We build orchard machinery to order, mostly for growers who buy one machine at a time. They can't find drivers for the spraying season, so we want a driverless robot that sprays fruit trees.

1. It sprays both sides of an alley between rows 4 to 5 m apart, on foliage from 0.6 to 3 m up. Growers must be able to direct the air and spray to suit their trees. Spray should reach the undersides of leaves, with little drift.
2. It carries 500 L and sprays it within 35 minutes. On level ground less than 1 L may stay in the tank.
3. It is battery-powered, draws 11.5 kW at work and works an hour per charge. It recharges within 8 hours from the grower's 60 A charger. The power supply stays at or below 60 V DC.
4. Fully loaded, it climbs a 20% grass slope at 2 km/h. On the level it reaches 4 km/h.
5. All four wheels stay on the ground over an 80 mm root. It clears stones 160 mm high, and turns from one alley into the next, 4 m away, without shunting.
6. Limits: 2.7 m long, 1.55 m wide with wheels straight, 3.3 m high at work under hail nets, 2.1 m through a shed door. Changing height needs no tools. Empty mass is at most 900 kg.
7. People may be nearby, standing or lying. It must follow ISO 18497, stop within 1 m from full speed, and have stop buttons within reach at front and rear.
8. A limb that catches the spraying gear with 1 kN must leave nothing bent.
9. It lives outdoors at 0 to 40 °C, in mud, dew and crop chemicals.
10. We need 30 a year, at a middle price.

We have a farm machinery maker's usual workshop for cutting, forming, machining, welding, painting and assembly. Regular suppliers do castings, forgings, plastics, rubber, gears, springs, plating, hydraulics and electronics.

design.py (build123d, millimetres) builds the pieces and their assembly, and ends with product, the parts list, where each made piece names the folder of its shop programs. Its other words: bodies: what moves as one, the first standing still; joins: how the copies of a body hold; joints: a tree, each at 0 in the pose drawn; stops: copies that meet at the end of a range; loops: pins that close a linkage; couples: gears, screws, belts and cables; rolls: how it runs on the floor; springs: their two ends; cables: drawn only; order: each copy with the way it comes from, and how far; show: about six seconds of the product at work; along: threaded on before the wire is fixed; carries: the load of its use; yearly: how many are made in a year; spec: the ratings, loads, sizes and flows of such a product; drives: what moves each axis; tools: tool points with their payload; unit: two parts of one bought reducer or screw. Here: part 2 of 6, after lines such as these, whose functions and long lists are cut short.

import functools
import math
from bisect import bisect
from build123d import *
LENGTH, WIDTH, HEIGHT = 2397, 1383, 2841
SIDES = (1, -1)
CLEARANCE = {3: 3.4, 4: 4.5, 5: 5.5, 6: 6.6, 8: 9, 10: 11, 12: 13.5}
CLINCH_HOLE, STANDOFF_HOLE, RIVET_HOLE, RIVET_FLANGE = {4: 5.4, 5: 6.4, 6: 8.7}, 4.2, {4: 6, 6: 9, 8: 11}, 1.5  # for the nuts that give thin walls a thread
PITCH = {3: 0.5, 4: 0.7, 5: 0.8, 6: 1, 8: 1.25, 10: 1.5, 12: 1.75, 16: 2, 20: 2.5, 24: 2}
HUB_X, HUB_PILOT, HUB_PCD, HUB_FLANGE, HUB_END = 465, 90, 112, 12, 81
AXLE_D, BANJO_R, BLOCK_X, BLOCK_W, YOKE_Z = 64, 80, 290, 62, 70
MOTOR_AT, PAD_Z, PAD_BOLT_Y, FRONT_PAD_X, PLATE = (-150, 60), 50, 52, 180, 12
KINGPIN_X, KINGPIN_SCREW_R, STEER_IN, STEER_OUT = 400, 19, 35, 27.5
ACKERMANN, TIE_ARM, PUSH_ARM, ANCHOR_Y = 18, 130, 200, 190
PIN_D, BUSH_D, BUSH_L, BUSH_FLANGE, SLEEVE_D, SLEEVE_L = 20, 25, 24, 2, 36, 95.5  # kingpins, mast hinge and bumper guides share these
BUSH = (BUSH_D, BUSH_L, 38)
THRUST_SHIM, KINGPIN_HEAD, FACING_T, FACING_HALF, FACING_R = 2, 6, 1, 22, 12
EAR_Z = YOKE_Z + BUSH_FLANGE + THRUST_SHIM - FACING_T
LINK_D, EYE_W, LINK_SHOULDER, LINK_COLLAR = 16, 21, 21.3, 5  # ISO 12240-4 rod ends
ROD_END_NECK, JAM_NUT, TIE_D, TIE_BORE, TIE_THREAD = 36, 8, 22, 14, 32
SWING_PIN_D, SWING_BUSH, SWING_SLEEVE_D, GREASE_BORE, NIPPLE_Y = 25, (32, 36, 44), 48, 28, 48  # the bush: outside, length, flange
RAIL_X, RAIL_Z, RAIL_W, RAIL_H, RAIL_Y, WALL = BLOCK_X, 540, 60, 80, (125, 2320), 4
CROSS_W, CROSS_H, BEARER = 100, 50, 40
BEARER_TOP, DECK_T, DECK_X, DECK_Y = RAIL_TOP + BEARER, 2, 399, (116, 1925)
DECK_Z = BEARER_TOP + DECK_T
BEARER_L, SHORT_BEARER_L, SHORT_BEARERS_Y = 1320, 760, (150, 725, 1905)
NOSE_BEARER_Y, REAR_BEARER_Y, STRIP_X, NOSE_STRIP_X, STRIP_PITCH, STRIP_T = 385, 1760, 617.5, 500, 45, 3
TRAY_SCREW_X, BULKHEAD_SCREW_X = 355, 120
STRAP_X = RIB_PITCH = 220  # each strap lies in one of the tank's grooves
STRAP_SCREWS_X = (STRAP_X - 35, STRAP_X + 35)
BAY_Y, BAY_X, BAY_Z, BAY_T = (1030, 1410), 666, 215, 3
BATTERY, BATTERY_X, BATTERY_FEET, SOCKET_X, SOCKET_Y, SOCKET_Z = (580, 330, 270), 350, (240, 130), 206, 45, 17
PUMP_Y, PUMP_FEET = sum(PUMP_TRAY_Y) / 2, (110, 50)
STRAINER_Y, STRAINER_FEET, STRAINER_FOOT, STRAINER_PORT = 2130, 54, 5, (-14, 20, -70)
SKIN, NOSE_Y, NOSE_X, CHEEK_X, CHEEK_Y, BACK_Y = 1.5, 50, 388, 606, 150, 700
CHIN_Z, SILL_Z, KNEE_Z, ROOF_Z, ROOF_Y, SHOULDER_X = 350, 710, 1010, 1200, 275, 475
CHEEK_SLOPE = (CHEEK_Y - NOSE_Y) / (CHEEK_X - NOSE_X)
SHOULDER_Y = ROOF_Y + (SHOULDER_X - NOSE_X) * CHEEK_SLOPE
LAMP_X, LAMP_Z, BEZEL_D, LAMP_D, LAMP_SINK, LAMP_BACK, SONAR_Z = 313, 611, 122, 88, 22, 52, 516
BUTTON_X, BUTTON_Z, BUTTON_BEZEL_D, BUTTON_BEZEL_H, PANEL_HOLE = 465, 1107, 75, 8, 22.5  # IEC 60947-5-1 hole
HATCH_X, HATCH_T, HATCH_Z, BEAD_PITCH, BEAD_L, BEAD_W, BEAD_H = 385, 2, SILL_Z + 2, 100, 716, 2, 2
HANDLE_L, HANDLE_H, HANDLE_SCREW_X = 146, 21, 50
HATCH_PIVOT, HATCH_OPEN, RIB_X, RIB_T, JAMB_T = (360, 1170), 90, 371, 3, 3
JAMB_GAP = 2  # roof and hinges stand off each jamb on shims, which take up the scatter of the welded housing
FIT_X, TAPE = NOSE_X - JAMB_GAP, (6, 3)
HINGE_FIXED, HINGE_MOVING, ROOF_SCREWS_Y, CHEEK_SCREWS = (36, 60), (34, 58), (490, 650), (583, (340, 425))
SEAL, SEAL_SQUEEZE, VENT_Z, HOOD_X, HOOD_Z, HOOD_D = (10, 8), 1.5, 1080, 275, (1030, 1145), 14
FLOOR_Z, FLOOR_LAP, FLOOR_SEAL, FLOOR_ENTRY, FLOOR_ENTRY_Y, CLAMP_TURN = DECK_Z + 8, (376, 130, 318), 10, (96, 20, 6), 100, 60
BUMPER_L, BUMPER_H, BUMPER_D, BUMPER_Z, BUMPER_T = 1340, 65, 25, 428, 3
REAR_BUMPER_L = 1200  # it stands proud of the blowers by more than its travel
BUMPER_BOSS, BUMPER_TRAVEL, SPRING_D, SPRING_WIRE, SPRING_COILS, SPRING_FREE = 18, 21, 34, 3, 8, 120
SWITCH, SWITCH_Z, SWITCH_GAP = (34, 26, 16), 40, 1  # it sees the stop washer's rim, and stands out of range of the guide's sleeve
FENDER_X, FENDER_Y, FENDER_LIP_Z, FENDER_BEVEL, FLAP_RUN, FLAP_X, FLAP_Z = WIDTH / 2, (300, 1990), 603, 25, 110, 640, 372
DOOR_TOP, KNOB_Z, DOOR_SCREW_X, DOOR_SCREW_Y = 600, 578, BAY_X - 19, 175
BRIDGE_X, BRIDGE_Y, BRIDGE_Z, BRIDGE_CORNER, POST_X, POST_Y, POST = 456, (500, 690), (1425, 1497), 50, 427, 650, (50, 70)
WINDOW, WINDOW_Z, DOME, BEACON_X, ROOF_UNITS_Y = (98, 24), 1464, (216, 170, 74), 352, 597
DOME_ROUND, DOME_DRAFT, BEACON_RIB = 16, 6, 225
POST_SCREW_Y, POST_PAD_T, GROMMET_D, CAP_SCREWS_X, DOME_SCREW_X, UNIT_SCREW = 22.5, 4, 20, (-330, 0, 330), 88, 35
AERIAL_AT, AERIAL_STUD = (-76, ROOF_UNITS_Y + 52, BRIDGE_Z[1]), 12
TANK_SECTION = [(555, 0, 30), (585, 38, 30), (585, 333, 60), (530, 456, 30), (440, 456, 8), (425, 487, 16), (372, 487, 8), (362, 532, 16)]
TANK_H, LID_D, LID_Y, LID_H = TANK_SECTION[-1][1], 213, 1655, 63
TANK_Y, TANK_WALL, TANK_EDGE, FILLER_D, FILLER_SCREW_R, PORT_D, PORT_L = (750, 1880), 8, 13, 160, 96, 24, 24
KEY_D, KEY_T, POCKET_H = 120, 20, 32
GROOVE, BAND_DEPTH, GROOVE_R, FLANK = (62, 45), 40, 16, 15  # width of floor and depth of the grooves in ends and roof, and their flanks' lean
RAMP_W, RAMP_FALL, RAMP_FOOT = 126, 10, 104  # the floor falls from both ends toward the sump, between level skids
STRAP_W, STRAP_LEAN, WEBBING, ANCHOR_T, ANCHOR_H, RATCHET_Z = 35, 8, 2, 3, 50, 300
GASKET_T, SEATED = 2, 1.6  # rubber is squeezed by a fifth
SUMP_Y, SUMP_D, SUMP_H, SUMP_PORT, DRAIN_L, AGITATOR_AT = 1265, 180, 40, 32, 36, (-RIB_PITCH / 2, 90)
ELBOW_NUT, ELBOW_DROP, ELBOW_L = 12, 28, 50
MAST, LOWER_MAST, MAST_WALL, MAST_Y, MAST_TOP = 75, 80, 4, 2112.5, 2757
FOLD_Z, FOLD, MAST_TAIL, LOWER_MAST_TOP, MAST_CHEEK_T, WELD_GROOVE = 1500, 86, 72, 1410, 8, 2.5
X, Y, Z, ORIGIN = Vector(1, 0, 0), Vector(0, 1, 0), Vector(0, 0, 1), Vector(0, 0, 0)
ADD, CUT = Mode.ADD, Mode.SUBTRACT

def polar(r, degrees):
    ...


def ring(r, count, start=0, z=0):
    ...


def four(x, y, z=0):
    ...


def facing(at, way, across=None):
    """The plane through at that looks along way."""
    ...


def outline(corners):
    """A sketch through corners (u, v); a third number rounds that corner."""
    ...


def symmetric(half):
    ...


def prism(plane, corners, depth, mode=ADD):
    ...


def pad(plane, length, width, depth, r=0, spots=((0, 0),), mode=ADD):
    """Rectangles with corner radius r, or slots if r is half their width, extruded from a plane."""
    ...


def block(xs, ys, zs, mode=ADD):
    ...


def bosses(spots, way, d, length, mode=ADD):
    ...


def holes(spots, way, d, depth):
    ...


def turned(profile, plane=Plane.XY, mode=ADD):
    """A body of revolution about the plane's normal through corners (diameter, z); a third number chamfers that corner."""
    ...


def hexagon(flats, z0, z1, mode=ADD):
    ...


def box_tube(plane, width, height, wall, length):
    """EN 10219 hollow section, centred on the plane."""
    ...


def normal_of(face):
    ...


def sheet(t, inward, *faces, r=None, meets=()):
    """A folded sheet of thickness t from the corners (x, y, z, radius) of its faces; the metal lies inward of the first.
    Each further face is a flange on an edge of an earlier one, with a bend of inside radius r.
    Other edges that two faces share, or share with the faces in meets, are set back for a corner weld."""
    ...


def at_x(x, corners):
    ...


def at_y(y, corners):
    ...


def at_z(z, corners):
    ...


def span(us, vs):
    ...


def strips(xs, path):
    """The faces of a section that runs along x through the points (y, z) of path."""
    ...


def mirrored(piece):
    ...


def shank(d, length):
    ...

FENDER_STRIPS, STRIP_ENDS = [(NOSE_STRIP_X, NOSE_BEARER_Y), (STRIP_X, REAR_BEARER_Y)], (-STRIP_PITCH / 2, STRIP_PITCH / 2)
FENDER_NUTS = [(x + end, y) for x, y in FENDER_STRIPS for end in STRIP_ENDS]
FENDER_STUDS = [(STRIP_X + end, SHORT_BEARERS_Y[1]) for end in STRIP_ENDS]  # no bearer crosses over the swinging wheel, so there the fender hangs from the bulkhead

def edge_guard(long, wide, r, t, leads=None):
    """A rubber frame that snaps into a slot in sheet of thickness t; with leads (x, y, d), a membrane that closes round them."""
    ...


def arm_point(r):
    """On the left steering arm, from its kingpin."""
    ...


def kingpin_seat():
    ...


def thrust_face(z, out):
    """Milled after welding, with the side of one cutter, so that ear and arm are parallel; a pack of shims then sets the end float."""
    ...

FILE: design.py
def steering_arm(radii, face):
    web, tip = HUB_X - KINGPIN_X, Vector(*arm_point(max(radii) + 22))
    across = Vector(*polar(23, ACKERMANN))
    with BuildPart() as part:
        prism(Plane.XY, [(web, -50), (web, 50), (22, 54, 25), (*tuple(tip + across)[:2], 19), (*tuple(tip - across)[:2], 19), (-32, 10, 60), (-30, -30, 22), (web - PLATE - 8, -50, 10)], PLATE)
        kingpin_seat()
        holes([(*arm_point(r), 0) for r in radii], Z, LINK_D, PLATE)
        if face:
            thrust_face(*face)
    return part.part


def make_left_steering_arm(faced=True):
    return steering_arm([TIE_ARM], faced and (0, -1))


def make_right_steering_arm(faced=True):
    """Lies turned over on its knuckle."""
    return steering_arm([TIE_ARM, PUSH_ARM], faced and (PLATE, 1))


KINGPIN_L = PLATE + EAR_Z - YOKE_Z + BUSH_L
GREASE_Z = BUSH_L / 2 - KINGPIN_L


def make_kingpin(drilled=True):
    """Grease passes from a nipple in its head to the middle of the bush"""
    with BuildPart() as part:
        turned([(0, -KINGPIN_L), (PIN_D - 0.04, -KINGPIN_L, 1), (PIN_D - 0.04, 0), (50, 0), (50, KINGPIN_HEAD, 0.5), (0, KINGPIN_HEAD)])
        if drilled:
            holes([(0, s * KINGPIN_SCREW_R, 0) for s in SIDES], Z, CLEARANCE[6], KINGPIN_HEAD)
            turned([(0, KINGPIN_HEAD), (5, KINGPIN_HEAD), (5, GREASE_Z - 2), (0, GREASE_Z - 3.5)], mode=CUT)
            holes([(0, 0, KINGPIN_HEAD)], -Z, 6, 8)
            holes([(0, 0, GREASE_Z)], Y, 3, PIN_D)
    return part.part


def shim_pack(bore, d, t=THRUST_SHIM):
    """Made up to suit the gap that the fitter measures, and drawn as one at its nominal thickness"""
    with BuildPart() as part:
        turned(span((bore + 0.1, d), (0, t)))
    return part.part


def make_kingpin_shim():
    """Leaves 0.1 to 0.4 of end float."""
    return shim_pack(PIN_D, BUSH[2])


def make_swing_shim():
    return shim_pack(SWING_PIN_D, SWING_BUSH[2])


def flanged_bush(bore, tight, sizes=BUSH):
    """Pressing closes the bore, so a sizing ball is pushed through it afterwards."""
    d, length, flange = sizes
    with BuildPart() as part:
        turned([(bore, -length, 0.5), (d + tight, -length, 0.8), (d + tight, 0), (flange, 0), (flange, BUSH_FLANGE, 0.3), (bore, BUSH_FLANGE, 0.5)])
    return part.part


def make_swing_bush():
    return flanged_bush(SWING_PIN_D, 0.08, SWING_BUSH)


def make_bronze_bush():
    return flanged_bush(PIN_D, 0.07)


def make_acetal_bush():
    return flanged_bush(PIN_D + 0.1, 0.09)


def shoulder_pin(d, grip, head, thread, thread_l, head_h=6):
    """Its origin lies under the head."""
    turned([*reversed(threaded_end(-grip, -1, thread, thread_l)), (d, -grip, 0.4), (d, 0), (head, 0), (head, head_h, 0.6), (0, head_h)])


def spanner_flats(flats, head, head_h=6):
    for s in SIDES:
        block((s * flats / 2, s * head), (-head, head), (0, head_h), CUT)


SWING_GRIP, MAST_GRIP = 2 * (CROSS_W + PLATE), LOWER_MAST + 2 * MAST_CHEEK_T
END_FLOAT = 0.4  # a pivot's nut seats on its shoulder, and can't pinch what turns on it
SWING_SLEEVE_L = 2 * (CROSS_W - THRUST_SHIM - BUSH_FLANGE) - END_FLOAT


def make_swing_sleeve():
    """Its bushes stand 156 apart: full drive presses them with 13 MPa, and a root under one wheel with 22. Grease fills the room between them"""
    seat, deep, d, length = SWING_BUSH[0], SWING_BUSH[1] + 2, SWING_SLEEVE_D - 0.1, SWING_SLEEVE_L
    with BuildPart() as part:
        turned([(seat, 0, 0.6), (d, 0, 0.6), (d, length, 0.6), (seat, length, 0.6), (seat, length - deep), (GREASE_BORE, length - deep), (GREASE_BORE, deep), (seat, deep)])
        holes([(0, 0, length / 2 + NIPPLE_Y)], -X, 6, d)
    return part.part


def make_swing_pin():
    with BuildPart() as part:
        shoulder_pin(SWING_PIN_D - 0.04, SWING_GRIP + END_FLOAT, 38, 20, 29)
        spanner_flats(32, 38)
    return part.part


def threaded_end(z, way, d, length):
    """The corners of a thread that leaves a shoulder at z, after a relief."""
    relief, core = 1.5 * PITCH[d], d - 1.4 * PITCH[d]
    return [(core, z), (core, z + way * relief), (d, z + way * relief), (d, z + way * length, 0.7 * PITCH[d]), (0, z + way * length)]


def make_link_pin():
    """A stud whose collar is drawn down on a plate at z = 0; its full shank lies in the plate, and an eye turns above.
    A spanner holds it by the collar's flats while either nut is turned."""
    d, low, top = LINK_D - 0.04, 1.5 - PLATE, LINK_COLLAR + LINK_SHOULDER
    with BuildPart() as part:
        turned([*reversed(threaded_end(low, -1, 12, 21)), (d, low, 0.4), (d, 0), (28, 0), (28, LINK_COLLAR), (d, LINK_COLLAR), (d, top, 0.4), *threaded_end(top, 1, 12, 19)])
        spanner_flats(22, 28, LINK_COLLAR)
    return part.part


TIE_SPAN = 2 * (KINGPIN_X + arm_point(TIE_ARM)[0])
TIE_L = TIE_SPAN - 2 * (ROD_END_NECK + JAM_NUT)
TIE_Z, PUSH_Z = EAR_Z - LINK_COLLAR - LINK_SHOULDER / 2, EAR_Z + PLATE + LINK_COLLAR + LINK_SHOULDER / 2
ANCHOR, PUSH = Vector(FRONT_PAD_X, ANCHOR_Y, PUSH_Z), Vector(-KINGPIN_X - arm_point(PUSH_ARM)[0], arm_point(PUSH_ARM)[1], PUSH_Z)


def make_tie_rod():
    with BuildPart() as part:
        turned(span((TIE_BORE, TIE_D), (-TIE_L / 2, TIE_L / 2)), Plane.YZ)
        for s in SIDES:
            holes([(s * TIE_L / 2, 0, 0)], X * -s, LINK_D, TIE_THREAD)
    return part.part


def make_rod_end():
    with BuildPart() as part:
        turned([(LINK_D, -EYE_W / 2), (24, -EYE_W / 2), (28, -7.5), (42, -7.5, 1.5), (42, 7.5, 1.5), (28, 7.5), (24, EYE_W / 2), (LINK_D, EYE_W / 2)])
        turned([(0, 17), (14, 17), (14, 23), (16, 25), (16, 70, 1), (0, 70)], Plane.YZ)
    return part.part


def make_steering_actuator():
    """Its origin lies on the rear pin, and it pushes along +x"""
    with BuildPart() as part:
        pad(Plane.XY.offset(-EYE_W / 2), 80, 36, EYE_W, 18, spots=[(22, 0)])
        pad(Plane.YZ.offset(38), 130, 68, 52, 24, spots=[(-32, 0)])
        pad(Plane.YZ.offset(90), 44, 44, 284, 6)
        bosses([(90, -62, 0)], X, 64, 150)
        bosses([(64, -62, 34)], Z, 16, 10)
        holes([ORIGIN - Z * EYE_W], Z, LINK_D, 2 * EYE_W)
        holes([(95, 0, 0)], X, 22.1, 280)
    return part.part


def make_steering_rod():
    with BuildPart() as part:
        bosses([(-14, 0, 0)], -X, 22, 306)
        bosses([(0, 0, -EYE_W / 2)], Z, 36, EYE_W)
        holes([ORIGIN - Z * EYE_W], Z, LINK_D, 2 * EYE_W)
    return part.part


def make_battery():
    """Its sockets lie at the outer end, behind the door"""
    long, wide, high = BATTERY
    with BuildPart() as part:
        pad(Plane.XY, long, wide, high - 24, 12)
        pad(Plane.XY.offset(high - 24), long + 6, wide + 6, 24, 15)
        block((SOCKET_X + 14, long / 2 - 10), (-70, 70), (high, high + 2 * SOCKET_Z))
        bosses([(SOCKET_X, y, high + SOCKET_Z) for y in (-SOCKET_Y, 0, SOCKET_Y)], X, 22, 14)
        pad(Plane.YZ.offset(long / 2), 150, 22, 14, 11, spots=[(0, high - 70)])  # handle
        holes(four(*BATTERY_FEET), Z, 8, 18)
    return part.part


# ---------------------------------------------------------------- housing, in the robot's own axes

FLAP_Y = FENDER_Y[0] - FLAP_RUN
FLAP_LEAN = FLAP_RUN / (DECK_Z - FLAP_Z)
CHEEK_WALL = [(NOSE_X, NOSE_Y, CHIN_Z), (CHEEK_X, CHEEK_Y, CHIN_Z), (CHEEK_X, CHEEK_Y, KNEE_Z), (NOSE_X, NOSE_Y, KNEE_Z)]
CHEEK_BROW = [(NOSE_X, NOSE_Y, KNEE_Z), (CHEEK_X, CHEEK_Y, KNEE_Z), (SHOULDER_X, SHOULDER_Y, ROOF_Z), (NOSE_X, ROOF_Y, ROOF_Z)]
CHEEK_FLANK = at_x(CHEEK_X, [(CHEEK_Y, CHIN_Z), (FLAP_Y - 2 - (FLAP_Z - CHIN_Z) * FLAP_LEAN, CHIN_Z, 3), (FENDER_Y[0] - 2, DECK_Z), (BACK_Y, DECK_Z), (BACK_Y, KNEE_Z), (CHEEK_Y, KNEE_Z)])
CHEEK_SHOULDER = [(CHEEK_X, CHEEK_Y, KNEE_Z), (CHEEK_X, BACK_Y, KNEE_Z), (SHOULDER_X, BACK_Y, ROOF_Z), (SHOULDER_X, SHOULDER_Y, ROOF_Z)]
CHEEK_TOP = at_z(ROOF_Z, [(SHOULDER_X, SHOULDER_Y), (SHOULDER_X, BACK_Y), (NOSE_X, BACK_Y), (NOSE_X, ROOF_Y)])
NOSE = at_y(NOSE_Y, span((-NOSE_X, NOSE_X), (CHIN_Z, SILL_Z - 4)))
SLOPE = Vector(0, ROOF_Y - NOSE_Y, ROOF_Z - KNEE_Z)
BUTTON_AT = Vector(BUTTON_X, NOSE_Y + (BUTTON_X - NOSE_X) * CHEEK_SLOPE + (BUTTON_Z - KNEE_Z) * SLOPE.Y / SLOPE.Z, BUTTON_Z)
BUTTON_WAY = normal_of([Vector(c) for c in CHEEK_BROW])
POST_SCREWS = [(POST_X, POST_Y + s * POST_SCREW_Y, ROOF_Z - SKIN) for s in SIDES]
ROOF_SCREW_Z, ROOF_EDGE, GOOSENECK_W = ROOF_Z - 19, Vector(ROOF_Y + 3, ROOF_Z - SKIN) - Vector(*HATCH_PIVOT), 26
GOOSENECK_ANGLE = HATCH_OPEN + math.degrees(math.atan2(ROOF_EDGE.Y, ROOF_EDGE.X) + math.asin(GOOSENECK_W / 2 / ROOF_EDGE.length))
HINGE_SCREWS = [(HATCH_PIVOT[0] + r, HATCH_PIVOT[1]) for r in HINGE_FIXED]


def about_pivot(r, degrees):
    return tuple(Vector(*HATCH_PIVOT) + Vector(*polar(r, degrees)))[:2]


RIB_SCREWS = [about_pivot(r, GOOSENECK_ANGLE) for r in HINGE_MOVING]


def make_left_cheek_front():
    with BuildPart() as part:
        sheet(SKIN, Y, CHEEK_WALL, CHEEK_BROW, meets=[CHEEK_FLANK, CHEEK_SHOULDER, CHEEK_TOP])
        holes([BUTTON_AT + BUTTON_WAY], -BUTTON_WAY, PANEL_HOLE, 4)
    return part.part


def make_right_cheek_front():
    return mirrored(make_left_cheek_front())


def make_left_cheek_side():
    foot = at_z(DECK_Z, span((CHEEK_X - 42, CHEEK_X), (FENDER_Y[0] + 20, BACK_Y - 10)))
    with BuildPart() as part:
        sheet(SKIN, -X, CHEEK_FLANK, CHEEK_SHOULDER, CHEEK_TOP, foot, meets=[CHEEK_WALL, CHEEK_BROW])
        holes([(CHEEK_SCREWS[0], y, DECK_Z) for y in CHEEK_SCREWS[1]], Z, CLINCH_HOLE[6], SKIN)
        holes(POST_SCREWS, Z, CLEARANCE[8], SKIN)
        holes([(POST_X, POST_Y, ROOF_Z)], -Z, GROMMET_D, SKIN)
    return part.part


def make_right_cheek_side():
    return mirrored(make_left_cheek_side())


def make_front_panel():
    edge = NOSE_X - 0.7
    face = at_y(NOSE_Y, span((-edge, edge), (CHIN_Z, SILL_Z)))
    sill, chin = at_z(SILL_Z, span((4 - NOSE_X, NOSE_X - 4), (NOSE_Y, NOSE_Y + 30))), at_z(CHIN_Z, span((4 - NOSE_X, NOSE_X - 4), (NOSE_Y, NOSE_Y + 45)))
    with BuildPart() as part:
        sheet(SKIN, Y, face, sill, chin)
        holes([(s * LAMP_X, NOSE_Y, LAMP_Z) for s in SIDES], Y, BEZEL_D - 6, SKIN)
        holes([(x, NOSE_Y, SONAR_Z) for x in (-LAMP_X, 0, LAMP_X)], Y, PANEL_HOLE, SKIN)
        holes([(s * RAIL_X, NOSE_Y, BUMPER_Z) for s in SIDES], Y, SPRING_D + 10, SKIN)  # for the bumper's rods
    return part.part


def make_nose_floor():
    """Closes the housing ahead of the deck and the fenders, over the lamps, and clears the equipment tray as the housing is lowered"""
    (x, front, back), side, lean = FLOOR_LAP, CHEEK_X - SKIN, SKIN * math.hypot(1, CHEEK_SLOPE)
    with BuildPart() as part:
        prism(Plane.XY.offset(FLOOR_Z), symmetric([(NOSE_X - (lean - SKIN) / CHEEK_SLOPE, NOSE_Y + SKIN), (side, CHEEK_Y + lean - SKIN * CHEEK_SLOPE, 4), (side, back), (x, back, 4), (x, front, 4)]), SKIN)
        pad(Plane.XY.offset(FLOOR_Z), *FLOOR_ENTRY[:2], SKIN, FLOOR_ENTRY[2], spots=[(0, FLOOR_ENTRY_Y)], mode=CUT)
    return part.part


def make_floor_seal():
    """Sticks under the floor's rear edge, and is squeezed by a fifth on deck and fenders"""
    (x, front, back), side = FLOOR_LAP, CHEEK_X - SKIN
    near, far = ([(x + d + 2, front - d), (x + d + 2, back - d), (side, back - d)] for d in (2, 2 + FLOOR_SEAL))
    with BuildPart() as part:
        prism(Plane.XY.offset(FLOOR_Z - FLOOR_SEAL), symmetric(near + far[::-1]), FLOOR_SEAL)
    return part.part


def make_floor_grommet():
    """For the cables of lamps, sonars and camera"""
    return edge_guard(*FLOOR_ENTRY, SKIN, [(x, 0, 5) for x in range(-36, 37, 12)])


def make_jamb():
    """Stiffens the cheek's inner edge, and carries hinge and roof"""
    front, top = NOSE_Y + JAMB_T * CHEEK_SLOPE + SKIN * math.hypot(1, CHEEK_SLOPE), ROOF_Z - SKIN
    knee = KNEE_Z + (front - NOSE_Y - JAMB_T * CHEEK_SLOPE + SKIN / BUTTON_WAY.Y) * SLOPE.Z / SLOPE.Y
    brow = front + (top - knee) * SLOPE.Y / SLOPE.Z
    with BuildPart() as part:
        prism(Plane.YZ, [(front, SILL_Z - 20), (front, knee, 4), (brow, top), (BACK_Y - SKIN, top), (BACK_Y - SKIN, top - 60), (brow + 22, top - 60, 40), (front + 55, knee - 24, 40), (front + 55, SILL_Z - 20, 10)], JAMB_T)
        holes(at_x(0, HINGE_SCREWS + [(y, ROOF_SCREW_Z) for y in ROOF_SCREWS_Y]), X, CLINCH_HOLE[6], JAMB_T)
    return part.part


def make_post_pad():
    """Backs the cheek's top under a post of the bridge, and is welded to the jamb"""
    with BuildPart() as part:
        pad(Plane.XY, 2 * (POST_X - NOSE_X - JAMB_T), 84, POST_PAD_T, 3)
        holes([(0, s * POST_SCREW_Y, 0) for s in SIDES], Z, CLEARANCE[8], POST_PAD_T)
        holes([ORIGIN], Z, GROMMET_D + 7, POST_PAD_T)
    return part.part


def make_bulkhead():
    """Closes the housing toward the tank"""
    lean = math.tan(math.atan2(CHEEK_X - SHOULDER_X, ROOF_Z - KNEE_Z) / 2)
    crown = math.tan(math.atan2(ROOF_Z - KNEE_Z, CHEEK_X - SHOULDER_X) / 2)
    ear = STRIP_X + STRIP_PITCH / 2 + 15
    wall = symmetric([(CHEEK_X - SKIN, DECK_Z), (CHEEK_X - SKIN, KNEE_Z - SKIN * lean, 3), (SHOULDER_X - SKIN * crown, ROOF_Z - SKIN, 3)])
    with BuildPart() as part:
        sheet(SKIN, Y, at_y(BACK_Y - SKIN, wall), at_z(DECK_Z, span((-ear, ear), (BACK_Y - SKIN, TANK_Y[0] - 6))))
        holes([(s * x, SHORT_BEARERS_Y[1], DECK_Z) for s in SIDES for x in (*STRAP_SCREWS_X, BULKHEAD_SCREW_X)], Z, CLEARANCE[8], SKIN)
        holes([(s * x, y, DECK_Z) for s in SIDES for x, y in FENDER_STUDS], Z, 8, SKIN)
        pad(facing((0, BACK_Y, VENT_Z), -Y), 120, 8, SKIN, 4, spots=[(x, 22 * k) for x in (-210, -70, 70, 210) for k in range(3)], mode=CUT)  # vents
    return part.part


def make_vent_hood():
    """Covers the bulkhead's vents, and is open only below"""
    xs, ys = (-HOOD_X, HOOD_X), (BACK_Y, BACK_Y + HOOD_D)
    with BuildPart() as part:
        sheet(SKIN, -Y, at_y(ys[1], span(xs, HOOD_Z)), at_z(HOOD_Z[1], span(xs, ys)), *[at_x(x, span(ys, HOOD_Z)) for x in xs])
    return part.part


def make_roof():
    with BuildPart() as part:
        sheet(SKIN, -Z, at_z(ROOF_Z, span((-FIT_X, FIT_X), (ROOF_Y + 3, BACK_Y))), *[at_x(s * FIT_X, span((450, BACK_Y - 10), (ROOF_Z - 34, ROOF_Z))) for s in SIDES])
        pad(Plane.YZ.offset(-FIT_X), CLEARANCE[6] + 3, CLEARANCE[6], 2 * FIT_X, CLEARANCE[6] / 2, spots=[(y, ROOF_SCREW_Z) for y in ROOF_SCREWS_Y], mode=CUT)
    return part.part


def make_roof_seal():
    """Sticks to the jamb, and closes the gap beside the roof"""
    with BuildPart() as part:
        block((-TAPE[1] / 2, TAPE[1] / 2), (ROOF_Y + 7, BACK_Y), (ROOF_Z - TAPE[0], ROOF_Z))
    return part.part


def make_jamb_shim():
    return shim_pack(6.3, 18, JAMB_GAP)


def hatch_beads():
    """The planes of the four swaged beads, each on the hatch's outer face and looking inward."""
    knee, inward = Vector(0, NOSE_Y, KNEE_Z), SLOPE.cross(X).normalized()
    return [facing(knee - Z * BEAD_PITCH * k, Y) for k in (1, 2)] + [facing(knee + SLOPE * k / 3, inward) for k in (1, 2)]


HANDLE_SCREWS = [(s * HANDLE_SCREW_X, NOSE_Y + HATCH_T, HATCH_Z + HANDLE_H / 2) for s in SIDES]


def make_hatch():
    with BuildPart() as part:
        sheet(HATCH_T, Y, *strips((-HATCH_X, HATCH_X), [(NOSE_Y, HATCH_Z), (NOSE_Y, KNEE_Z), (ROOF_Y, ROOF_Z)]))
        for plane in hatch_beads():
            for rise, mode in ((HATCH_T, ADD), (0, CUT)):
                with BuildSketch(plane.offset(rise)) as root:
                    RectangleRounded(BEAD_L + 2 * BEAD_H, BEAD_W + 2 * BEAD_H, BEAD_H + 0.5)
                extrude(root.sketch, BEAD_H, taper=45, mode=mode)
        holes(HANDLE_SCREWS, -Y, CLEARANCE[4], HATCH_T)
    return part.part


def make_hatch_rib():
    """Its gooseneck clears the roof's edge, and meets it when the hatch is wide open"""
    front, lean = NOSE_Y + HATCH_T, math.tan(math.atan2(SLOPE.Y, SLOPE.Z) / 2)
    knee = KNEE_Z - HATCH_T * lean
    brow = Vector(front, knee) + Vector(SLOPE.Y, SLOPE.Z) * 0.97
    with BuildPart() as part:
        prism(Plane.YZ, [(front, SILL_Z + 3), (front, knee, 4), (brow.X, brow.Y), (brow.X - 4, brow.Y - 36), (front + 28, knee - 13, 20), (front + 22, SILL_Z + 3, 3)], RIB_T)
        with BuildSketch(Plane.YZ) as neck:
            with BuildLine():
                ThreePointArc(*[about_pivot(94, a) for a in (170, 210, GOOSENECK_ANGLE - 5)])
                ThreePointArc(*[about_pivot(122, a) for a in (185, 220, GOOSENECK_ANGLE)])
                Line(about_pivot(94, 170), about_pivot(122, 185))
                Line(about_pivot(94, GOOSENECK_ANGLE - 5), about_pivot(122, GOOSENECK_ANGLE))
            make_face()
            with Locations(about_pivot(55, GOOSENECK_ANGLE)):
                SlotCenterToCenter(110, GOOSENECK_W, rotation=GOOSENECK_ANGLE)
        extrude(neck.sketch, RIB_T, dir=X)
        holes(at_x(0, RIB_SCREWS), X, CLEARANCE[5], RIB_T)
    return part.part


def under_hatch(depth):
    """The points (y, z) that lie depth beneath the hatch's face at its lower edge, its knee and its upper edge."""
    inward, lean = SLOPE.cross(X).normalized(), math.tan(math.atan2(SLOPE.Y, SLOPE.Z) / 2)
    return [(NOSE_Y + depth, SILL_Z), (NOSE_Y + depth, KNEE_Z - depth * lean), (ROOF_Y + depth * inward.Y, ROOF_Z + depth * inward.Z)]


SEAL_FACE = HATCH_T - SEAL_SQUEEZE


def make_side_seal():
    """Sticks to the jamb, and the hatch shuts on it"""
    with BuildPart() as part:
        prism(Plane.YZ, under_hatch(SEAL_FACE) + under_hatch(SEAL_FACE + SEAL[1])[::-1], SEAL[0])
    return part.part


def make_top_seal():
    """Sticks under the roof's edge between the hatch's ribs"""
    (y, z), top = under_hatch(SEAL_FACE)[-1], ROOF_Z - SKIN
    front = [(y + (level - z) * SLOPE.Y / SLOPE.Z, level) for level in (top, top - SEAL[1])]
    with BuildPart() as part:
        prism(Plane.YZ.offset(2 - RIB_X), [*front, (ROOF_Y + 15, top - SEAL[1]), (ROOF_Y + 15, top)], 2 * RIB_X - 4)
    return part.part


def make_sill_seal():
    """The hatch's lower edge sinks into it"""
    with BuildPart() as part:
        pad(Plane.XY, 2 * RIB_X - 10, SEAL[0], 3)
    return part.part


HINGE_T = (FIT_X - RIB_X - RIB_T) / 2


def make_hinge_base():
    """Lies on the jamb's shims, with its arm along +x"""
    with BuildPart() as part:
        pad(Plane.XY, HINGE_FIXED[1] + 22, 22, 3, 11, spots=[(HINGE_FIXED[1] / 2, 0)])
        turned([(0, 0), (44, 0), (44, HINGE_T), (16, HINGE_T), (16, 2 * HINGE_T - 3.5), (22, 2 * HINGE_T - 3.5), (22, 2 * HINGE_T - 1), (0, 2 * HINGE_T - 1)])
        holes([(r, 0, 0) for r in HINGE_FIXED], Z, CLEARANCE[6], 3)
    return part.part


def make_hinge_arm():
    with BuildPart() as part:
        pad(Plane.XY.offset(HINGE_T), HINGE_MOVING[1] + 22, 22, HINGE_T, 11, spots=[(HINGE_MOVING[1] / 2, 0)])
        bosses([(0, 0, HINGE_T)], Z, 44, HINGE_T)
        turned([(0, HINGE_T), (16.1, HINGE_T), (16.1, 2 * HINGE_T - 3.5), (23, 2 * HINGE_T - 3.5), (23, 2 * HINGE_T), (0, 2 * HINGE_T)], mode=CUT)
        holes([(r, 0, HINGE_T) for r in HINGE_MOVING], Z, 5, HINGE_T)
    return part.part


def make_hatch_handle():
    with BuildPart() as part:
        pad(Plane.XY, HANDLE_L, HANDLE_H, 15, 3)
        chamfer(part.faces().sort_by(Axis.Z)[-1].edges(), 1.5)
        block((-40, 40), (-HANDLE_H / 2, 5), (0, 11), CUT)  # finger hold
        holes([(s * HANDLE_SCREW_X, 0, 0) for s in SIDES], Z, 3.4, 12.5)
    return part.part


def make_hatch_buffer():
    with BuildPart() as part:
        turned([(0, -3), (8.4, -3), (10, 0), (0, 0)])
    return part.part


def make_lamp_bezel():
    """Its origin lies on the front panel, and z points into the housing."""
    with BuildPart() as part:
        turned([(BEZEL_D - 8, -1.5), (BEZEL_D, -1.5, 0.5), (BEZEL_D, 0), (BEZEL_D - 6.4, 0), (BEZEL_D - 6.4, 6), (LAMP_D + 8, LAMP_SINK), (LAMP_D + 8, LAMP_SINK + 4, 0.5),
                (80, LAMP_SINK + 4, 0.5), (80, LAMP_SINK), (LAMP_D + 0.4, LAMP_SINK), (LAMP_D + 0.4, LAMP_SINK - 4)])
    return part.part


def make_headlamp():
    with BuildPart() as part:
        turned([(76, LAMP_SINK - 7), (LAMP_D, LAMP_SINK - 7, 1), (LAMP_D, LAMP_SINK), (79, LAMP_SINK), (79, LAMP_BACK - 10), (60, LAMP_BACK), (0, LAMP_BACK), (0, LAMP_SINK), (76, LAMP_SINK)])
        holes([(0, 0, LAMP_BACK)], -Z, 8, 14)
    return part.part


def make_headlamp_lens():
    with BuildPart() as part:
        turned([(0, LAMP_SINK - 5), (64, LAMP_SINK - 5), (64, LAMP_SINK - 8), (76, LAMP_SINK - 8, 2), (76, LAMP_SINK), (0, LAMP_SINK)])
        pad(facing((0, 0, LAMP_SINK - 5), -Z), 13, 42, 3, 3, spots=[(x, 0) for x in (-16, 0, 16)])
    return part.part


def make_lamp_clamp():
    """Stands on the back of the front panel, and draws lamp and bezel against it"""
    back, half = LAMP_BACK + 2, BEZEL_D / 2 + 8
    with BuildPart() as part:
        sheet(2, -Z, *strips((-13, 13), [(-half, back), (half, back), (half, SKIN)]), *strips((-13, 13), [(-half, back), (-half, SKIN)]))
        holes([(0, 0, back)], -Z, CLEARANCE[8], 2)
    return part.part


def make_sonar():
    with BuildPart() as part:
        turned([(0, -32), (22, -32, 1), (22, 0), (26, 0), (26, 3, 1), (14, 3), (14, 2), (0, 2)])
    return part.part


def make_front_camera():
    with BuildPart() as part:
        turned([(0, -32), (22, -32, 1), (22, 0), (27, 0), (27, 4, 1), (16, 4), (16, 1), (0, 1)])
    return part.part


def make_camera_window():
    with BuildPart() as part:
        bosses([(0, 0, 1)], Z, 16, 2.5)
    return part.part


def make_panel_nut():
    with BuildPart() as part:
        hexagon(28, 0, 6)
        holes([ORIGIN], Z, 22, 6)
    return part.part


def make_button_bezel():
    with BuildPart() as part:
        turned([(PANEL_HOLE, 0), (BUTTON_BEZEL_D, 0), (BUTTON_BEZEL_D, BUTTON_BEZEL_H, 2), (52, BUTTON_BEZEL_H), (48, 3), (PANEL_HOLE, 3)])
    return part.part


def make_stop_button():
    with BuildPart() as part:
        turned([(0, -52), (20, -52, 1), (20, -18), (22, -17), (22, 0), (30, 0), (30, 6), (44, 6), (44, 13, 2), (30, 15.5), (0, 16.5)])
    return part.part


# ---------------------------------------------------------------- bumper, fenders and doors

GUIDE_Y0 = RAIL_Y[0] + RAIL_H / 2 - SLEEVE_L / 2
ROD_Y = (BUMPER_T + BUMPER_BOSS, GUIDE_Y0 + SLEEVE_L + BUSH_FLANGE)

SPRING_L, BOSS_D, CROSS_PIN_Z = GUIDE_Y0 - BUSH_FLANGE - ROD_Y[0], SPRING_D + 2, BUMPER_BOSS / 2 + 2


def bumper_bar(length):
    half = BUMPER_H / 2
    xs = (-length / 2, length / 2)
    with BuildPart() as part:
        sheet(BUMPER_T, Y, at_y(0, span(xs, (-half, half))), *[at_z(s * half, [(xs[0], 0), (xs[1], 0), (xs[1], BUMPER_D, 8), (xs[0], BUMPER_D, 8)]) for s in SIDES])
        holes([(s * RAIL_X, BUMPER_T + CROSS_PIN_Z, -half) for s in SIDES], Z, 7, BUMPER_T)  # for the cross pins
    return part.part


def make_bumper():
    return bumper_bar(BUMPER_L)


def make_rear_bumper():
    return bumper_bar(REAR_BUMPER_L)


def make_bumper_boss():
    """Its rod swivels on a cross pin, so that a touch at one end pushes that rod alone and nothing jams"""
    with BuildPart() as part:
        turned([(PIN_D + 2, 0), (BOSS_D, 0, 0.5), (BOSS_D, BUMPER_BOSS, 0.5), (PIN_D + 2, BUMPER_BOSS, 0.5)])
        holes([(0, 0, CROSS_PIN_Z)], Y, 6, BOSS_D)
        holes([(0, 0, CROSS_PIN_Z)], -Y, CLEARANCE[6], BOSS_D)
    return part.part


def make_bumper_rod(drilled=True):
    """Its collar ends the travel on the guide, before the bar reaches the housing"""
    length, d, stop = ROD_Y[1] - ROD_Y[0], PIN_D - 0.05, SPRING_L - BUMPER_TRAVEL
    with BuildPart() as part:
        turned([(0, 0.5 - BUMPER_BOSS), (d, 0.5 - BUMPER_BOSS, 1), (d, 2), (26, 2, 1), (26, stop, 0.5), (d, stop), (d, length, 1), *threaded_end(length, 1, 12, 22)])
        if drilled:
            holes([(0, -PIN_D, CROSS_PIN_Z - BUMPER_BOSS)], Y, 7, 2 * PIN_D)
    return part.part


def make_bumper_spring():
    with BuildPart() as part:
        turned(span((SPRING_D - 2 * SPRING_WIRE, SPRING_D), (0, SPRING_L)))
    return part.part


def make_stop_washer():
    """The bumper switch senses its rim"""
    with BuildPart() as part:
        turned(span((12.5, 2 * (SWITCH_Z - SWITCH_GAP) - SWITCH[1]), (0, 4)))
    return part.part


def make_bumper_switch():
    with BuildPart() as part:
        pad(Plane.XY, *SWITCH, 3)
        holes([(s * 10, 0, 0) for s in SIDES], Z, CLEARANCE[4], SWITCH[2])
    return part.part


def make_left_fender():
    inner, brim = DECK_X + 1, FENDER_X - FENDER_BEVEL
    flaps, wings, bevel, lip = [], [], [], []
    for y, way in zip(FENDER_Y, (-1, 1)):
        top, low = Vector(brim, y, DECK_Z), Vector(FLAP_X, y + way * FLAP_RUN, FLAP_Z)
        knee = Vector(FENDER_X, y - way * 20, DECK_Z - FENDER_BEVEL)
        normal = (low - top).cross(knee - top)
        hem = Vector(FENDER_X, knee.Y + normal.Z * (knee.Z - FENDER_LIP_Z) / normal.Y, FENDER_LIP_Z)
        flaps.append([(inner, y, DECK_Z), top, low, (inner, low.Y, FLAP_Z, 10)])
        wings.append([top, knee, hem, (*(low + (knee - top) * 0.6), 4), low])
        bevel.append((top, knee))
        lip.append((knee, hem))
    bevel, lip = ([*pair[0], *reversed(pair[1])] for pair in (bevel, lip))
    with BuildPart() as part:
        sheet(DECK_T, -Z, at_z(DECK_Z, span((inner, brim), FENDER_Y)), *flaps, bevel, lip, *wings, r=4)
        holes(at_z(DECK_Z, FENDER_NUTS), -Z, RIVET_HOLE[6] + 5, DECK_T)
        holes(at_z(DECK_Z, FENDER_STUDS), -Z, 6, DECK_T)
        holes([(CHEEK_SCREWS[0], y, DECK_Z) for y in CHEEK_SCREWS[1]], -Z, 8, DECK_T)
    return part.part


def make_right_fender():
    return mirrored(make_left_fender())


def make_fender_strip():
    with BuildPart() as part:
        pad(Plane.XY, STRIP_PITCH + 30, 30, STRIP_T, 6)
        holes([(end, 0, 0) for end in STRIP_ENDS], Z, CLEARANCE[6], STRIP_T)
    return part.part


def make_battery_door():
    """Its origin lies on the edge of the bay's floor."""
    half, face, low, top = (BAY_Y[1] - BAY_Y[0]) / 2 + DECK_T + 0.5, DECK_T + 2, -DECK_T, DOOR_TOP - BAY_Z
    with BuildPart() as part:
        sheet(DECK_T, -X, at_x(face, span((-half, half), (low, top))), at_z(low, span((-34, face), (-half, half))), *[at_y(s * half, span((-22, face), (low, top))) for s in SIDES])
        holes([(DOOR_SCREW_X - BAY_X, s * DOOR_SCREW_Y, low) for s in SIDES], Z, CLEARANCE[6], DECK_T)
        holes([(face, 0, KNOB_Z - BAY_Z)], -X, CLEARANCE[8], DECK_T)
    return part.part


def make_door_knob():
    with BuildPart() as part:
        turned([*shank(8, 14), (22, 0), (22, 4), (0, 4)])
        pad(Plane.XY.offset(3), 80, 16, 8, 8)
    return part.part


# ---------------------------------------------------------------- sensor bridge

def bridge_outline(inset):
    front, back, half, lean = BRIDGE_Y[0] + inset, BRIDGE_Y[1] - inset, BRIDGE_X - inset, inset * math.tan(math.pi / 8)
    return symmetric([(BRIDGE_X - BRIDGE_CORNER - lean, front), (half, BRIDGE_Y[0] + BRIDGE_CORNER + lean), (half, back)])


CAP_T, CAP_GAP, CAP_SCREW_Z, CAMERA_Y = 2, 1.5, BRIDGE_Z[0] + 32, BRIDGE_Y[0] + 28
CAMERA_FACE = BRIDGE_Y[0] + CAP_T + CAP_GAP
CAP_UNIT_SCREWS = [(x + s * UNIT_SCREW, ROOF_UNITS_Y, BRIDGE_Z[1] - CAP_T) for x in (0, BEACON_X) for s in SIDES]
DOME_SCREWS = [(s * DOME_SCREW_X, ROOF_UNITS_Y, BRIDGE_Z[1] - CAP_T) for s in SIDES]
CAMERA_SCREWS = [(s * UNIT_SCREW, CAMERA_Y, BRIDGE_Z[0]) for s in SIDES]


def make_bridge_post():
    with BuildPart() as part:
        box_tube(Plane.XY, *POST, 3, BRIDGE_Z[0] - ROOF_Z)
    return part.part


def make_post_plug():
    with BuildPart() as part:
        pad(Plane.XY, POST[0] - 6.1, POST[1] - 6.1, PLATE, 3)
        holes([(0, s * POST_SCREW_Y, 0) for s in SIDES], Z, 8, PLATE)
        holes([ORIGIN], Z, GROMMET_D + 3, PLATE)
    return part.part


def make_grommet():
    with BuildPart() as part:
        turned([(14, -SKIN - POST_PAD_T - 1), (GROMMET_D + 6, -SKIN - POST_PAD_T - 1, 1), (GROMMET_D + 6, -SKIN), (GROMMET_D, -SKIN), (GROMMET_D, 0), (GROMMET_D + 1.6, 0), (GROMMET_D - 1, 3), (14, 3)])
    return part.part


def make_bridge_beam():
    """The cap rests on its front flange, and is screwed to the rear one; elsewhere it stands clear, for the scatter of folding and two coats."""
    low, top, front, back = BRIDGE_Z[0], BRIDGE_Z[1] - CAP_T, BRIDGE_Y[0] + 4.5, BRIDGE_Y[1] - CAP_T
    base = [(x, back if y > POST_Y else max(y, front)) for x, y in bridge_outline(CAP_T + CAP_GAP)]
    with BuildPart() as part:
        sheet(3, Z, at_z(low, base), at_y(front, span((-390, 390), (low, top))), at_y(back, span((-390, 390), (low, top - 3))))
        pad(facing((0, front, WINDOW_Z), Y), WINDOW[0] + 2, WINDOW[1] + 2, 3, 3, mode=CUT)
        holes([(s * POST_X, POST_Y, low) for s in SIDES], Z, 30, 3)
        holes(CAMERA_SCREWS, Z, CLEARANCE[5], 3)
        holes([(x, back, CAP_SCREW_Z) for x in CAP_SCREWS_X], -Y, CLINCH_HOLE[5], 3)
    return part.part


def make_bridge_cap():
    top = bridge_outline(0)
    skirts = [[(*a, BRIDGE_Z[1]), (*b, BRIDGE_Z[1]), (*b, BRIDGE_Z[0]), (*a, BRIDGE_Z[0])] for a, b in zip(top, top[1:] + top[:1])]
    with BuildPart() as part:
        sheet(CAP_T, -Z, at_z(BRIDGE_Z[1], top), *skirts)
        pad(facing((0, BRIDGE_Y[0], WINDOW_Z), Y), *WINDOW, CAP_T, 2, mode=CUT)
        holes([(x, BRIDGE_Y[1], CAP_SCREW_Z) for x in CAP_SCREWS_X], -Y, CLEARANCE[5], CAP_T)
        holes(CAP_UNIT_SCREWS + DOME_SCREWS, Z, CLEARANCE[5], CAP_T)
        holes([(x, ROOF_UNITS_Y, BRIDGE_Z[1]) for x in (0, BEACON_X)], -Z, 14, CAP_T)
        holes([AERIAL_AT], -Z, CLEARANCE[10], CAP_T)
    return part.part


def make_depth_camera():
    """Its origin lies under its foot."""
    face, high = CAMERA_FACE - CAMERA_Y, WINDOW_Z - BRIDGE_Z[0] - 3
    with BuildPart() as part:
        pad(facing((0, face, high), Y), WINDOW[0] + 1, WINDOW[1] + 1, 40, 3)
        pad(Plane.XY, 2 * UNIT_SCREW + 20, 22, high, 3)
        holes([(x, face, high) for x in (-34, -8, 12, 34)], Y, 10, 1)  # lenses and laser
        holes([(s * UNIT_SCREW, 0, 0) for s in SIDES], Z, 5, 10)
    return part.part


def make_antenna():
    with BuildPart() as part:
        turned([(0, 0), (140, 0), (140, 16), (120, 38), (60, 50), (0, 50)])
        holes([(s * UNIT_SCREW, 0, 0) for s in SIDES], Z, 5, 11)
    return part.part


def make_aerial():
    """The radio's; it stands on the bridge under the plastic dome, with the cap as its ground plane"""
    with BuildPart() as part:
        turned([*shank(10, AERIAL_STUD), (18, 0), (18, 6, 1), (12, 8), (9, 56, 2), (0, 56)])
    return part.part


def make_antenna_dome():
    long, wide, high = DOME
    with BuildPart() as part:
        for wall, mode in ((0, ADD), (2.5, CUT)):
            with BuildPart(mode=mode) as form:
                with BuildSketch():
                    RectangleRounded(long - 2 * wall, wide - 2 * wall, 34 - wall)
                extrude(amount=high - wall, taper=DOME_DRAFT)
                fillet(form.faces().sort_by(Axis.Z)[-1].edges(), DOME_ROUND - wall)
        inset = (high - DOME_ROUND) * math.tan(math.radians(DOME_DRAFT)) + 0.8
        with BuildSketch(Plane.XY.offset(high - DOME_ROUND - 1)) as seam:
            Rectangle(long, wide)
            RectangleRounded(long - 2 * inset, wide - 2 * inset, 34 - inset, mode=CUT)
        extrude(seam.sketch, 2, mode=CUT)
        bosses([(s * DOME_SCREW_X, 0, 0) for s in SIDES], Z, 11, high - 2)
        holes([(s * DOME_SCREW_X, 0, 0) for s in SIDES], Z, 3.4, 14)
    return part.part


def make_beacon():
    with BuildPart() as part:
        turned([(0, 0), (118, 0), (118, 9, 2), (102, 12), (96, 112, 4), (0, 112)])
        out = Vector(*polar(1, BEACON_RIB))
        prism(facing(ORIGIN, out.cross(Z), out).offset(-1.5), symmetric([(53, 10), (50, 106)]), 3)  # the ribs of its lens
        holes([(s * UNIT_SCREW, 0, 0) for s in SIDES], Z, 5, 11)
    return part.part


# ---------------------------------------------------------------- tank, pump and valves

TANK_L, TANK_MID = TANK_Y[1] - TANK_Y[0], sum(TANK_Y) / 2
FILLER_SCREWS = [(x, y + LID_Y - TANK_MID, TANK_H) for x, y, _ in ring(FILLER_SCREW_R, 6)]
PORTS = {"Tank outlet": (Vector(0, SUMP_Y + SUMP_PORT - TANK_MID, -SUMP_H), -Z), "Agitator": (Vector(AGITATOR_AT[0], TANK_L / 2, AGITATOR_AT[1]), Y),
         "Level sensor": (Vector(0, SUMP_Y - SUMP_PORT - TANK_MID, -SUMP_H), -Z)}


RIBS_X, KEYS = [k * RIB_PITCH for k in range(-2, 3)], [(s * RIB_PITCH, SUMP_Y - TANK_MID, 0) for s in SIDES]


def furrow(plane, width, length, wall, round_start=False):
    """Cuts a round-cornered trough along the plane's normal; its floor lies on the plane's x axis, and it opens toward y."""
    with BuildSketch() as section:
        add(outline(symmetric([(width / 2, 0, GROOVE_R), (width / 2 + 120 * math.tan(math.radians(FLANK)), 120)])))
        if wall:
            offset(amount=wall)
    extrude(plane * section.sketch, length, dir=plane.z_dir, mode=CUT)
    if round_start:
        revolve(plane * section.sketch.split(Plane.YZ), Axis(plane.origin, plane.y_dir), mode=CUT)


def sharp_edges(solid):
    normals = {}
    for face in solid.faces():
        for edge in face.edges():
            normals.setdefault(edge, []).append(face.normal_at(edge.position_at(0.5)))
    return [edge for edge, ways in normals.items() if ways[0].get_angle(ways[-1]) > 1]


@functools.cache
def tank_form(wall):
    """The outside of the tank, or with wall the room in it; its origin lies under the middle of the floor. Grooves in ends and roof
    make beams of them, which bear the water and the straps"""
    sump_y, half = SUMP_Y - TANK_MID, TANK_L / 2
    with BuildPart() as part:
        with BuildSketch(Plane.XZ) as section:
            add(outline(symmetric(TANK_SECTION)))
            if wall:
                offset(amount=-wall)
        extrude(section.sketch, half + 10, both=True)
        furrow(facing((0, LID_Y - TANK_MID - LID_D, TANK_H - BAND_DEPTH), -Y), GROOVE[0], TANK_L, wall, round_start=True)
        for s in SIDES:
            furrow(facing((s * STRAP_X, half + 20, TANK_H - BAND_DEPTH), -Y), GROOVE[0], TANK_L + 40, wall)
            for x in RIBS_X:
                furrow(facing((x, sump_y + s * RAMP_FOOT, 0), (0, *polar(1, 90 - s * (90 - RAMP_FALL))), X * s).offset(-70), RAMP_W, half + 150, wall)
        fillet([edge for edge in sharp_edges(part.solid()) if abs(edge.center().Y) < half], GROOVE_R - wall)
        r, brim = SUMP_D / 2 - wall, RAMP_FOOT - 4
        sump = outline([(0, wall - SUMP_H), (r - 3, wall - SUMP_H, 14 - wall), (r, wall, 6 + wall), (brim, wall), (brim, wall + 5), (0, wall + 5)])
        revolve(Plane.XZ.offset(-sump_y) * sump, Axis((0, sump_y, 0), Z))
        r = KEY_D / 2 + 4 + wall
        pocket = outline([(0, -20), (brim, -20), (brim, wall), (r, wall, 14 - wall), (r - 1.5, POCKET_H + wall, 12 + wall), (0, POCKET_H + wall)])
        for at in KEYS:
            revolve(facing(at, -Y) * pocket, Axis(at, Z), mode=CUT)
        with BuildPart(mode=Mode.INTERSECT) as plan:
            block((-WIDTH, WIDTH), (wall - half, half - wall), (-2 * SUMP_H, TANK_H + 10))
            for s in SIDES:
                for x in RIBS_X:
                    furrow(facing((x, s * (half - GROOVE[1]), -3 * SUMP_H), Z, X * s), GROOVE[0], 2 * TANK_H, wall)
            fillet([edge for edge in sharp_edges(plan.solid()) if edge.length > TANK_H and abs(edge.center().X) < WIDTH - 1 and 0 < edge.center().Z < TANK_H], GROOVE_R - wall)
        fillet(sharp_edges(part.solid()), TANK_EDGE - wall)
    return part.part


def make_tank():
    with BuildPart() as part:
        add(tank_form(0))
        add(tank_form(TANK_WALL), mode=CUT)
        holes([(0, LID_Y - TANK_MID, TANK_H)], -Z, FILLER_D, TANK_WALL + 1)
        holes(FILLER_SCREWS, -Z, CLEARANCE[5], TANK_WALL + 1)
        for at, out in PORTS.values():
            holes([at], -out, PORT_D + 1, TANK_WALL + 1)
    return part.part


def strap_y(z, t=WEBBING):
    """From the tank's middle to the webbing's face, t off its inner one, where it slants from a groove's top corner down to its anchor."""
    lean = math.radians(STRAP_LEAN)
    return TANK_L / 2 - GROOVE[1] - TANK_EDGE + (TANK_EDGE + t) / math.cos(lean) + (TANK_H - BAND_DEPTH - TANK_EDGE - z) * math.tan(lean)


def make_tank_strap():
    """Holds the tank on its keys, and touches it only in the roof's groove; its ratchet takes up the moulding's scatter and creep"""
    with BuildPart() as part:
        for t, mode in ((WEBBING, ADD), (0, CUT)):
            low, top = ANCHOR_H / 2, TANK_H - BAND_DEPTH + t
            prism(Plane.YZ.offset(-STRAP_W / 2), symmetric([(strap_y(low, t), low), (strap_y(top, t), top, TANK_EDGE + t)]), STRAP_W, mode)
    return part.part


def make_strap_anchor():
    """Its origin lies between its screws, and it stands 60 clear of the tank; the loop that the webbing is sewn round isn't drawn"""
    half, foot = STRAP_SCREWS_X[1] - STRAP_X, TANK_MID - SHORT_BEARERS_Y[1] - strap_y(0)
    with BuildPart() as part:
        pad(Plane.XY, 2 * half + 24, 20, ANCHOR_T, 4)
        prism(facing((0, foot, 0), (0, *polar(1, 180 - STRAP_LEAN))), symmetric([(STRAP_W / 2 + 7, 0), (STRAP_W / 2 + 5, ANCHOR_H, 4)]), ANCHOR_T)
        holes([(s * half, 0, 0) for s in SIDES], Z, CLEARANCE[8], ANCHOR_T)
    return part.part


def make_strap_ratchet():
    with BuildPart() as part:
        pad(Plane.XY, STRAP_W + 8, 130, 8, 4)
        bosses([(-STRAP_W / 2 - 6, 0, 18)], X, 30, STRAP_W + 12)
        pad(Plane.XY.offset(22), STRAP_W + 8, 90, 8, 4, spots=[(0, 45)])
    return part.part


def make_filler_gasket():
    """Its holes grip the screws, so that nothing passes along them."""
    with BuildPart() as part:
        turned(span((FILLER_D, 208), (0, GASKET_T)))
        holes(ring(FILLER_SCREW_R, 6), Z, 5, GASKET_T)
    return part.part


def make_port_gasket():
    with BuildPart() as part:
        turned(span((PORT_D, 36), (0, GASKET_T)))
    return part.part


def make_back_nut():
    with BuildPart() as part:
        hexagon(36, 0, 12)
        holes([ORIGIN], Z, PORT_D, 12)
    return part.part


def make_flange_nut():
    with BuildPart() as part:
        turned(span((5, 11.8), (0, 1)))
        hexagon(8, 1, 7)
        holes([ORIGIN], Z, 5, 7)
    return part.part


def make_filler_ring():
    with BuildPart() as part:
        turned([(FILLER_D - 4, 0), (208, 0), (208, 6, 1), (180, 6), (180, 46, 1), (168, 46), (168, 36), (FILLER_D - 4, 36)])
        holes(ring(FILLER_SCREW_R, 6), Z, CLEARANCE[5], 6)
    return part.part


def make_filler_basket():
    with BuildPart() as part:
        turned([(0, -180), (124, -180), (152, 36), (166, 36), (166, 46), (149, 46), (121, -178), (0, -178)])
    return part.part


def make_tank_lid():
    with BuildPart() as part:
        turned([(0, 46), (180, 46), (180, 16), (186, 16), (186, 46), (LID_D - 6, 46), (LID_D - 6, 11), (LID_D, 11), (LID_D, LID_H, 2), (0, LID_H)])
    return part.part


def tank_fitting(tail_d, tail_l, inside, bore):
    """A back nut draws its hexagon, at z = 0, onto a gasket on the tank's wall"""
    with BuildPart() as part:
        hexagon(36, 0, 12)
        turned([(0, -inside), (PORT_D - 6, -inside), (PORT_D - 6, -PORT_L - 1), (PORT_D, -PORT_L), (PORT_D, 12), (tail_d, 12), (tail_d, 12 + tail_l, 1), (0, 12 + tail_l)])
        if bore:
            holes([(0, 0, -inside)], Z, bore, inside + 12 + tail_l)
    return part.part


def make_tank_outlet():
    """Its thin flange lies in the sump: 0.1 L stays behind on level ground, and on a slope of 13 degrees 12 L nose down, 18 nose up and 21 across"""
    with BuildPart() as part:
        turned([(16, -DRAIN_L), (PORT_D, -DRAIN_L, 1), (PORT_D, 0), (44, 0), (44, 4, 1.5), (16, 4, 2)])
    return part.part


def make_outlet_elbow():
    """Its origin lies on the outlet's end, which its swivel nut draws onto a captive seal; the hose leaves along y"""
    bend = ELBOW_NUT - ELBOW_DROP
    with BuildPart() as part:
        hexagon(32, -3, ELBOW_NUT)
        bosses([ORIGIN], -Z, 24, 12 - bend)
        turned([(0, 0), (20, 0), (20, ELBOW_L, 1), (0, ELBOW_L)], facing((0, 0, bend), Y))
        holes([ORIGIN], Z, PORT_D, ELBOW_NUT)
        holes([ORIGIN], -Z, 16, 9 - bend)
        holes([(0, 0, bend)], Y, 15, ELBOW_L)
    return part.part


def make_agitator():
    return tank_fitting(18, 30, 70, 8)


def make_level_sensor():
    return tank_fitting(26, 34, PORT_L + 4, 0)


def make_pump():
    """Motor and three-chamber head on a common foot"""
    with BuildPart() as part:
        pad(Plane.XY, 2 * PUMP_FEET[0] + 40, 2 * PUMP_FEET[1] + 40, 24, 10)
        turned([(0, -150), (112, -150, 6), (112, -128), (126, -128), (126, 40), (150, 40, 4), (150, 120, 12), (70, 120), (70, 132), (32, 132), (32, 152), (0, 152)], facing((0, 0, 92), X))
        block((-90, 100), (-36, 36), (20, 50))
        block((-110, -30), (-34, 34), (140, 176))
        bosses([(-70, 0, 176)], Z, 20, 8)
        bosses([(80, 0, 160)], Z, 22, 30)
        holes(four(*PUMP_FEET), Z, 8, 18)
    return part.part


def make_strainer():
    """Hangs by its head on the outside of the left rail, where its origin lies, so that bowl and drain are free below"""
    x, y, z = STRAINER_PORT
    with BuildPart() as part:
        pad(Plane.YZ, 2 * STRAINER_FEET + 20, 30, STRAINER_FOOT, 6)
        turned([(0, -250), (20, -250), (20, -232), (76, -232, 6), (76, -112), (88, -112), (88, 15, 4), (30, 15), (30, 30, 2), (0, 30)], Plane.XY.shift_origin((48, 0, 0)))
        bosses([(x, s * y, z) for s in SIDES], X, 32, 48 - x)
        holes([(0, s * STRAINER_FEET, 0) for s in SIDES], X, CLEARANCE[6], STRAINER_FOOT)
    return part.part
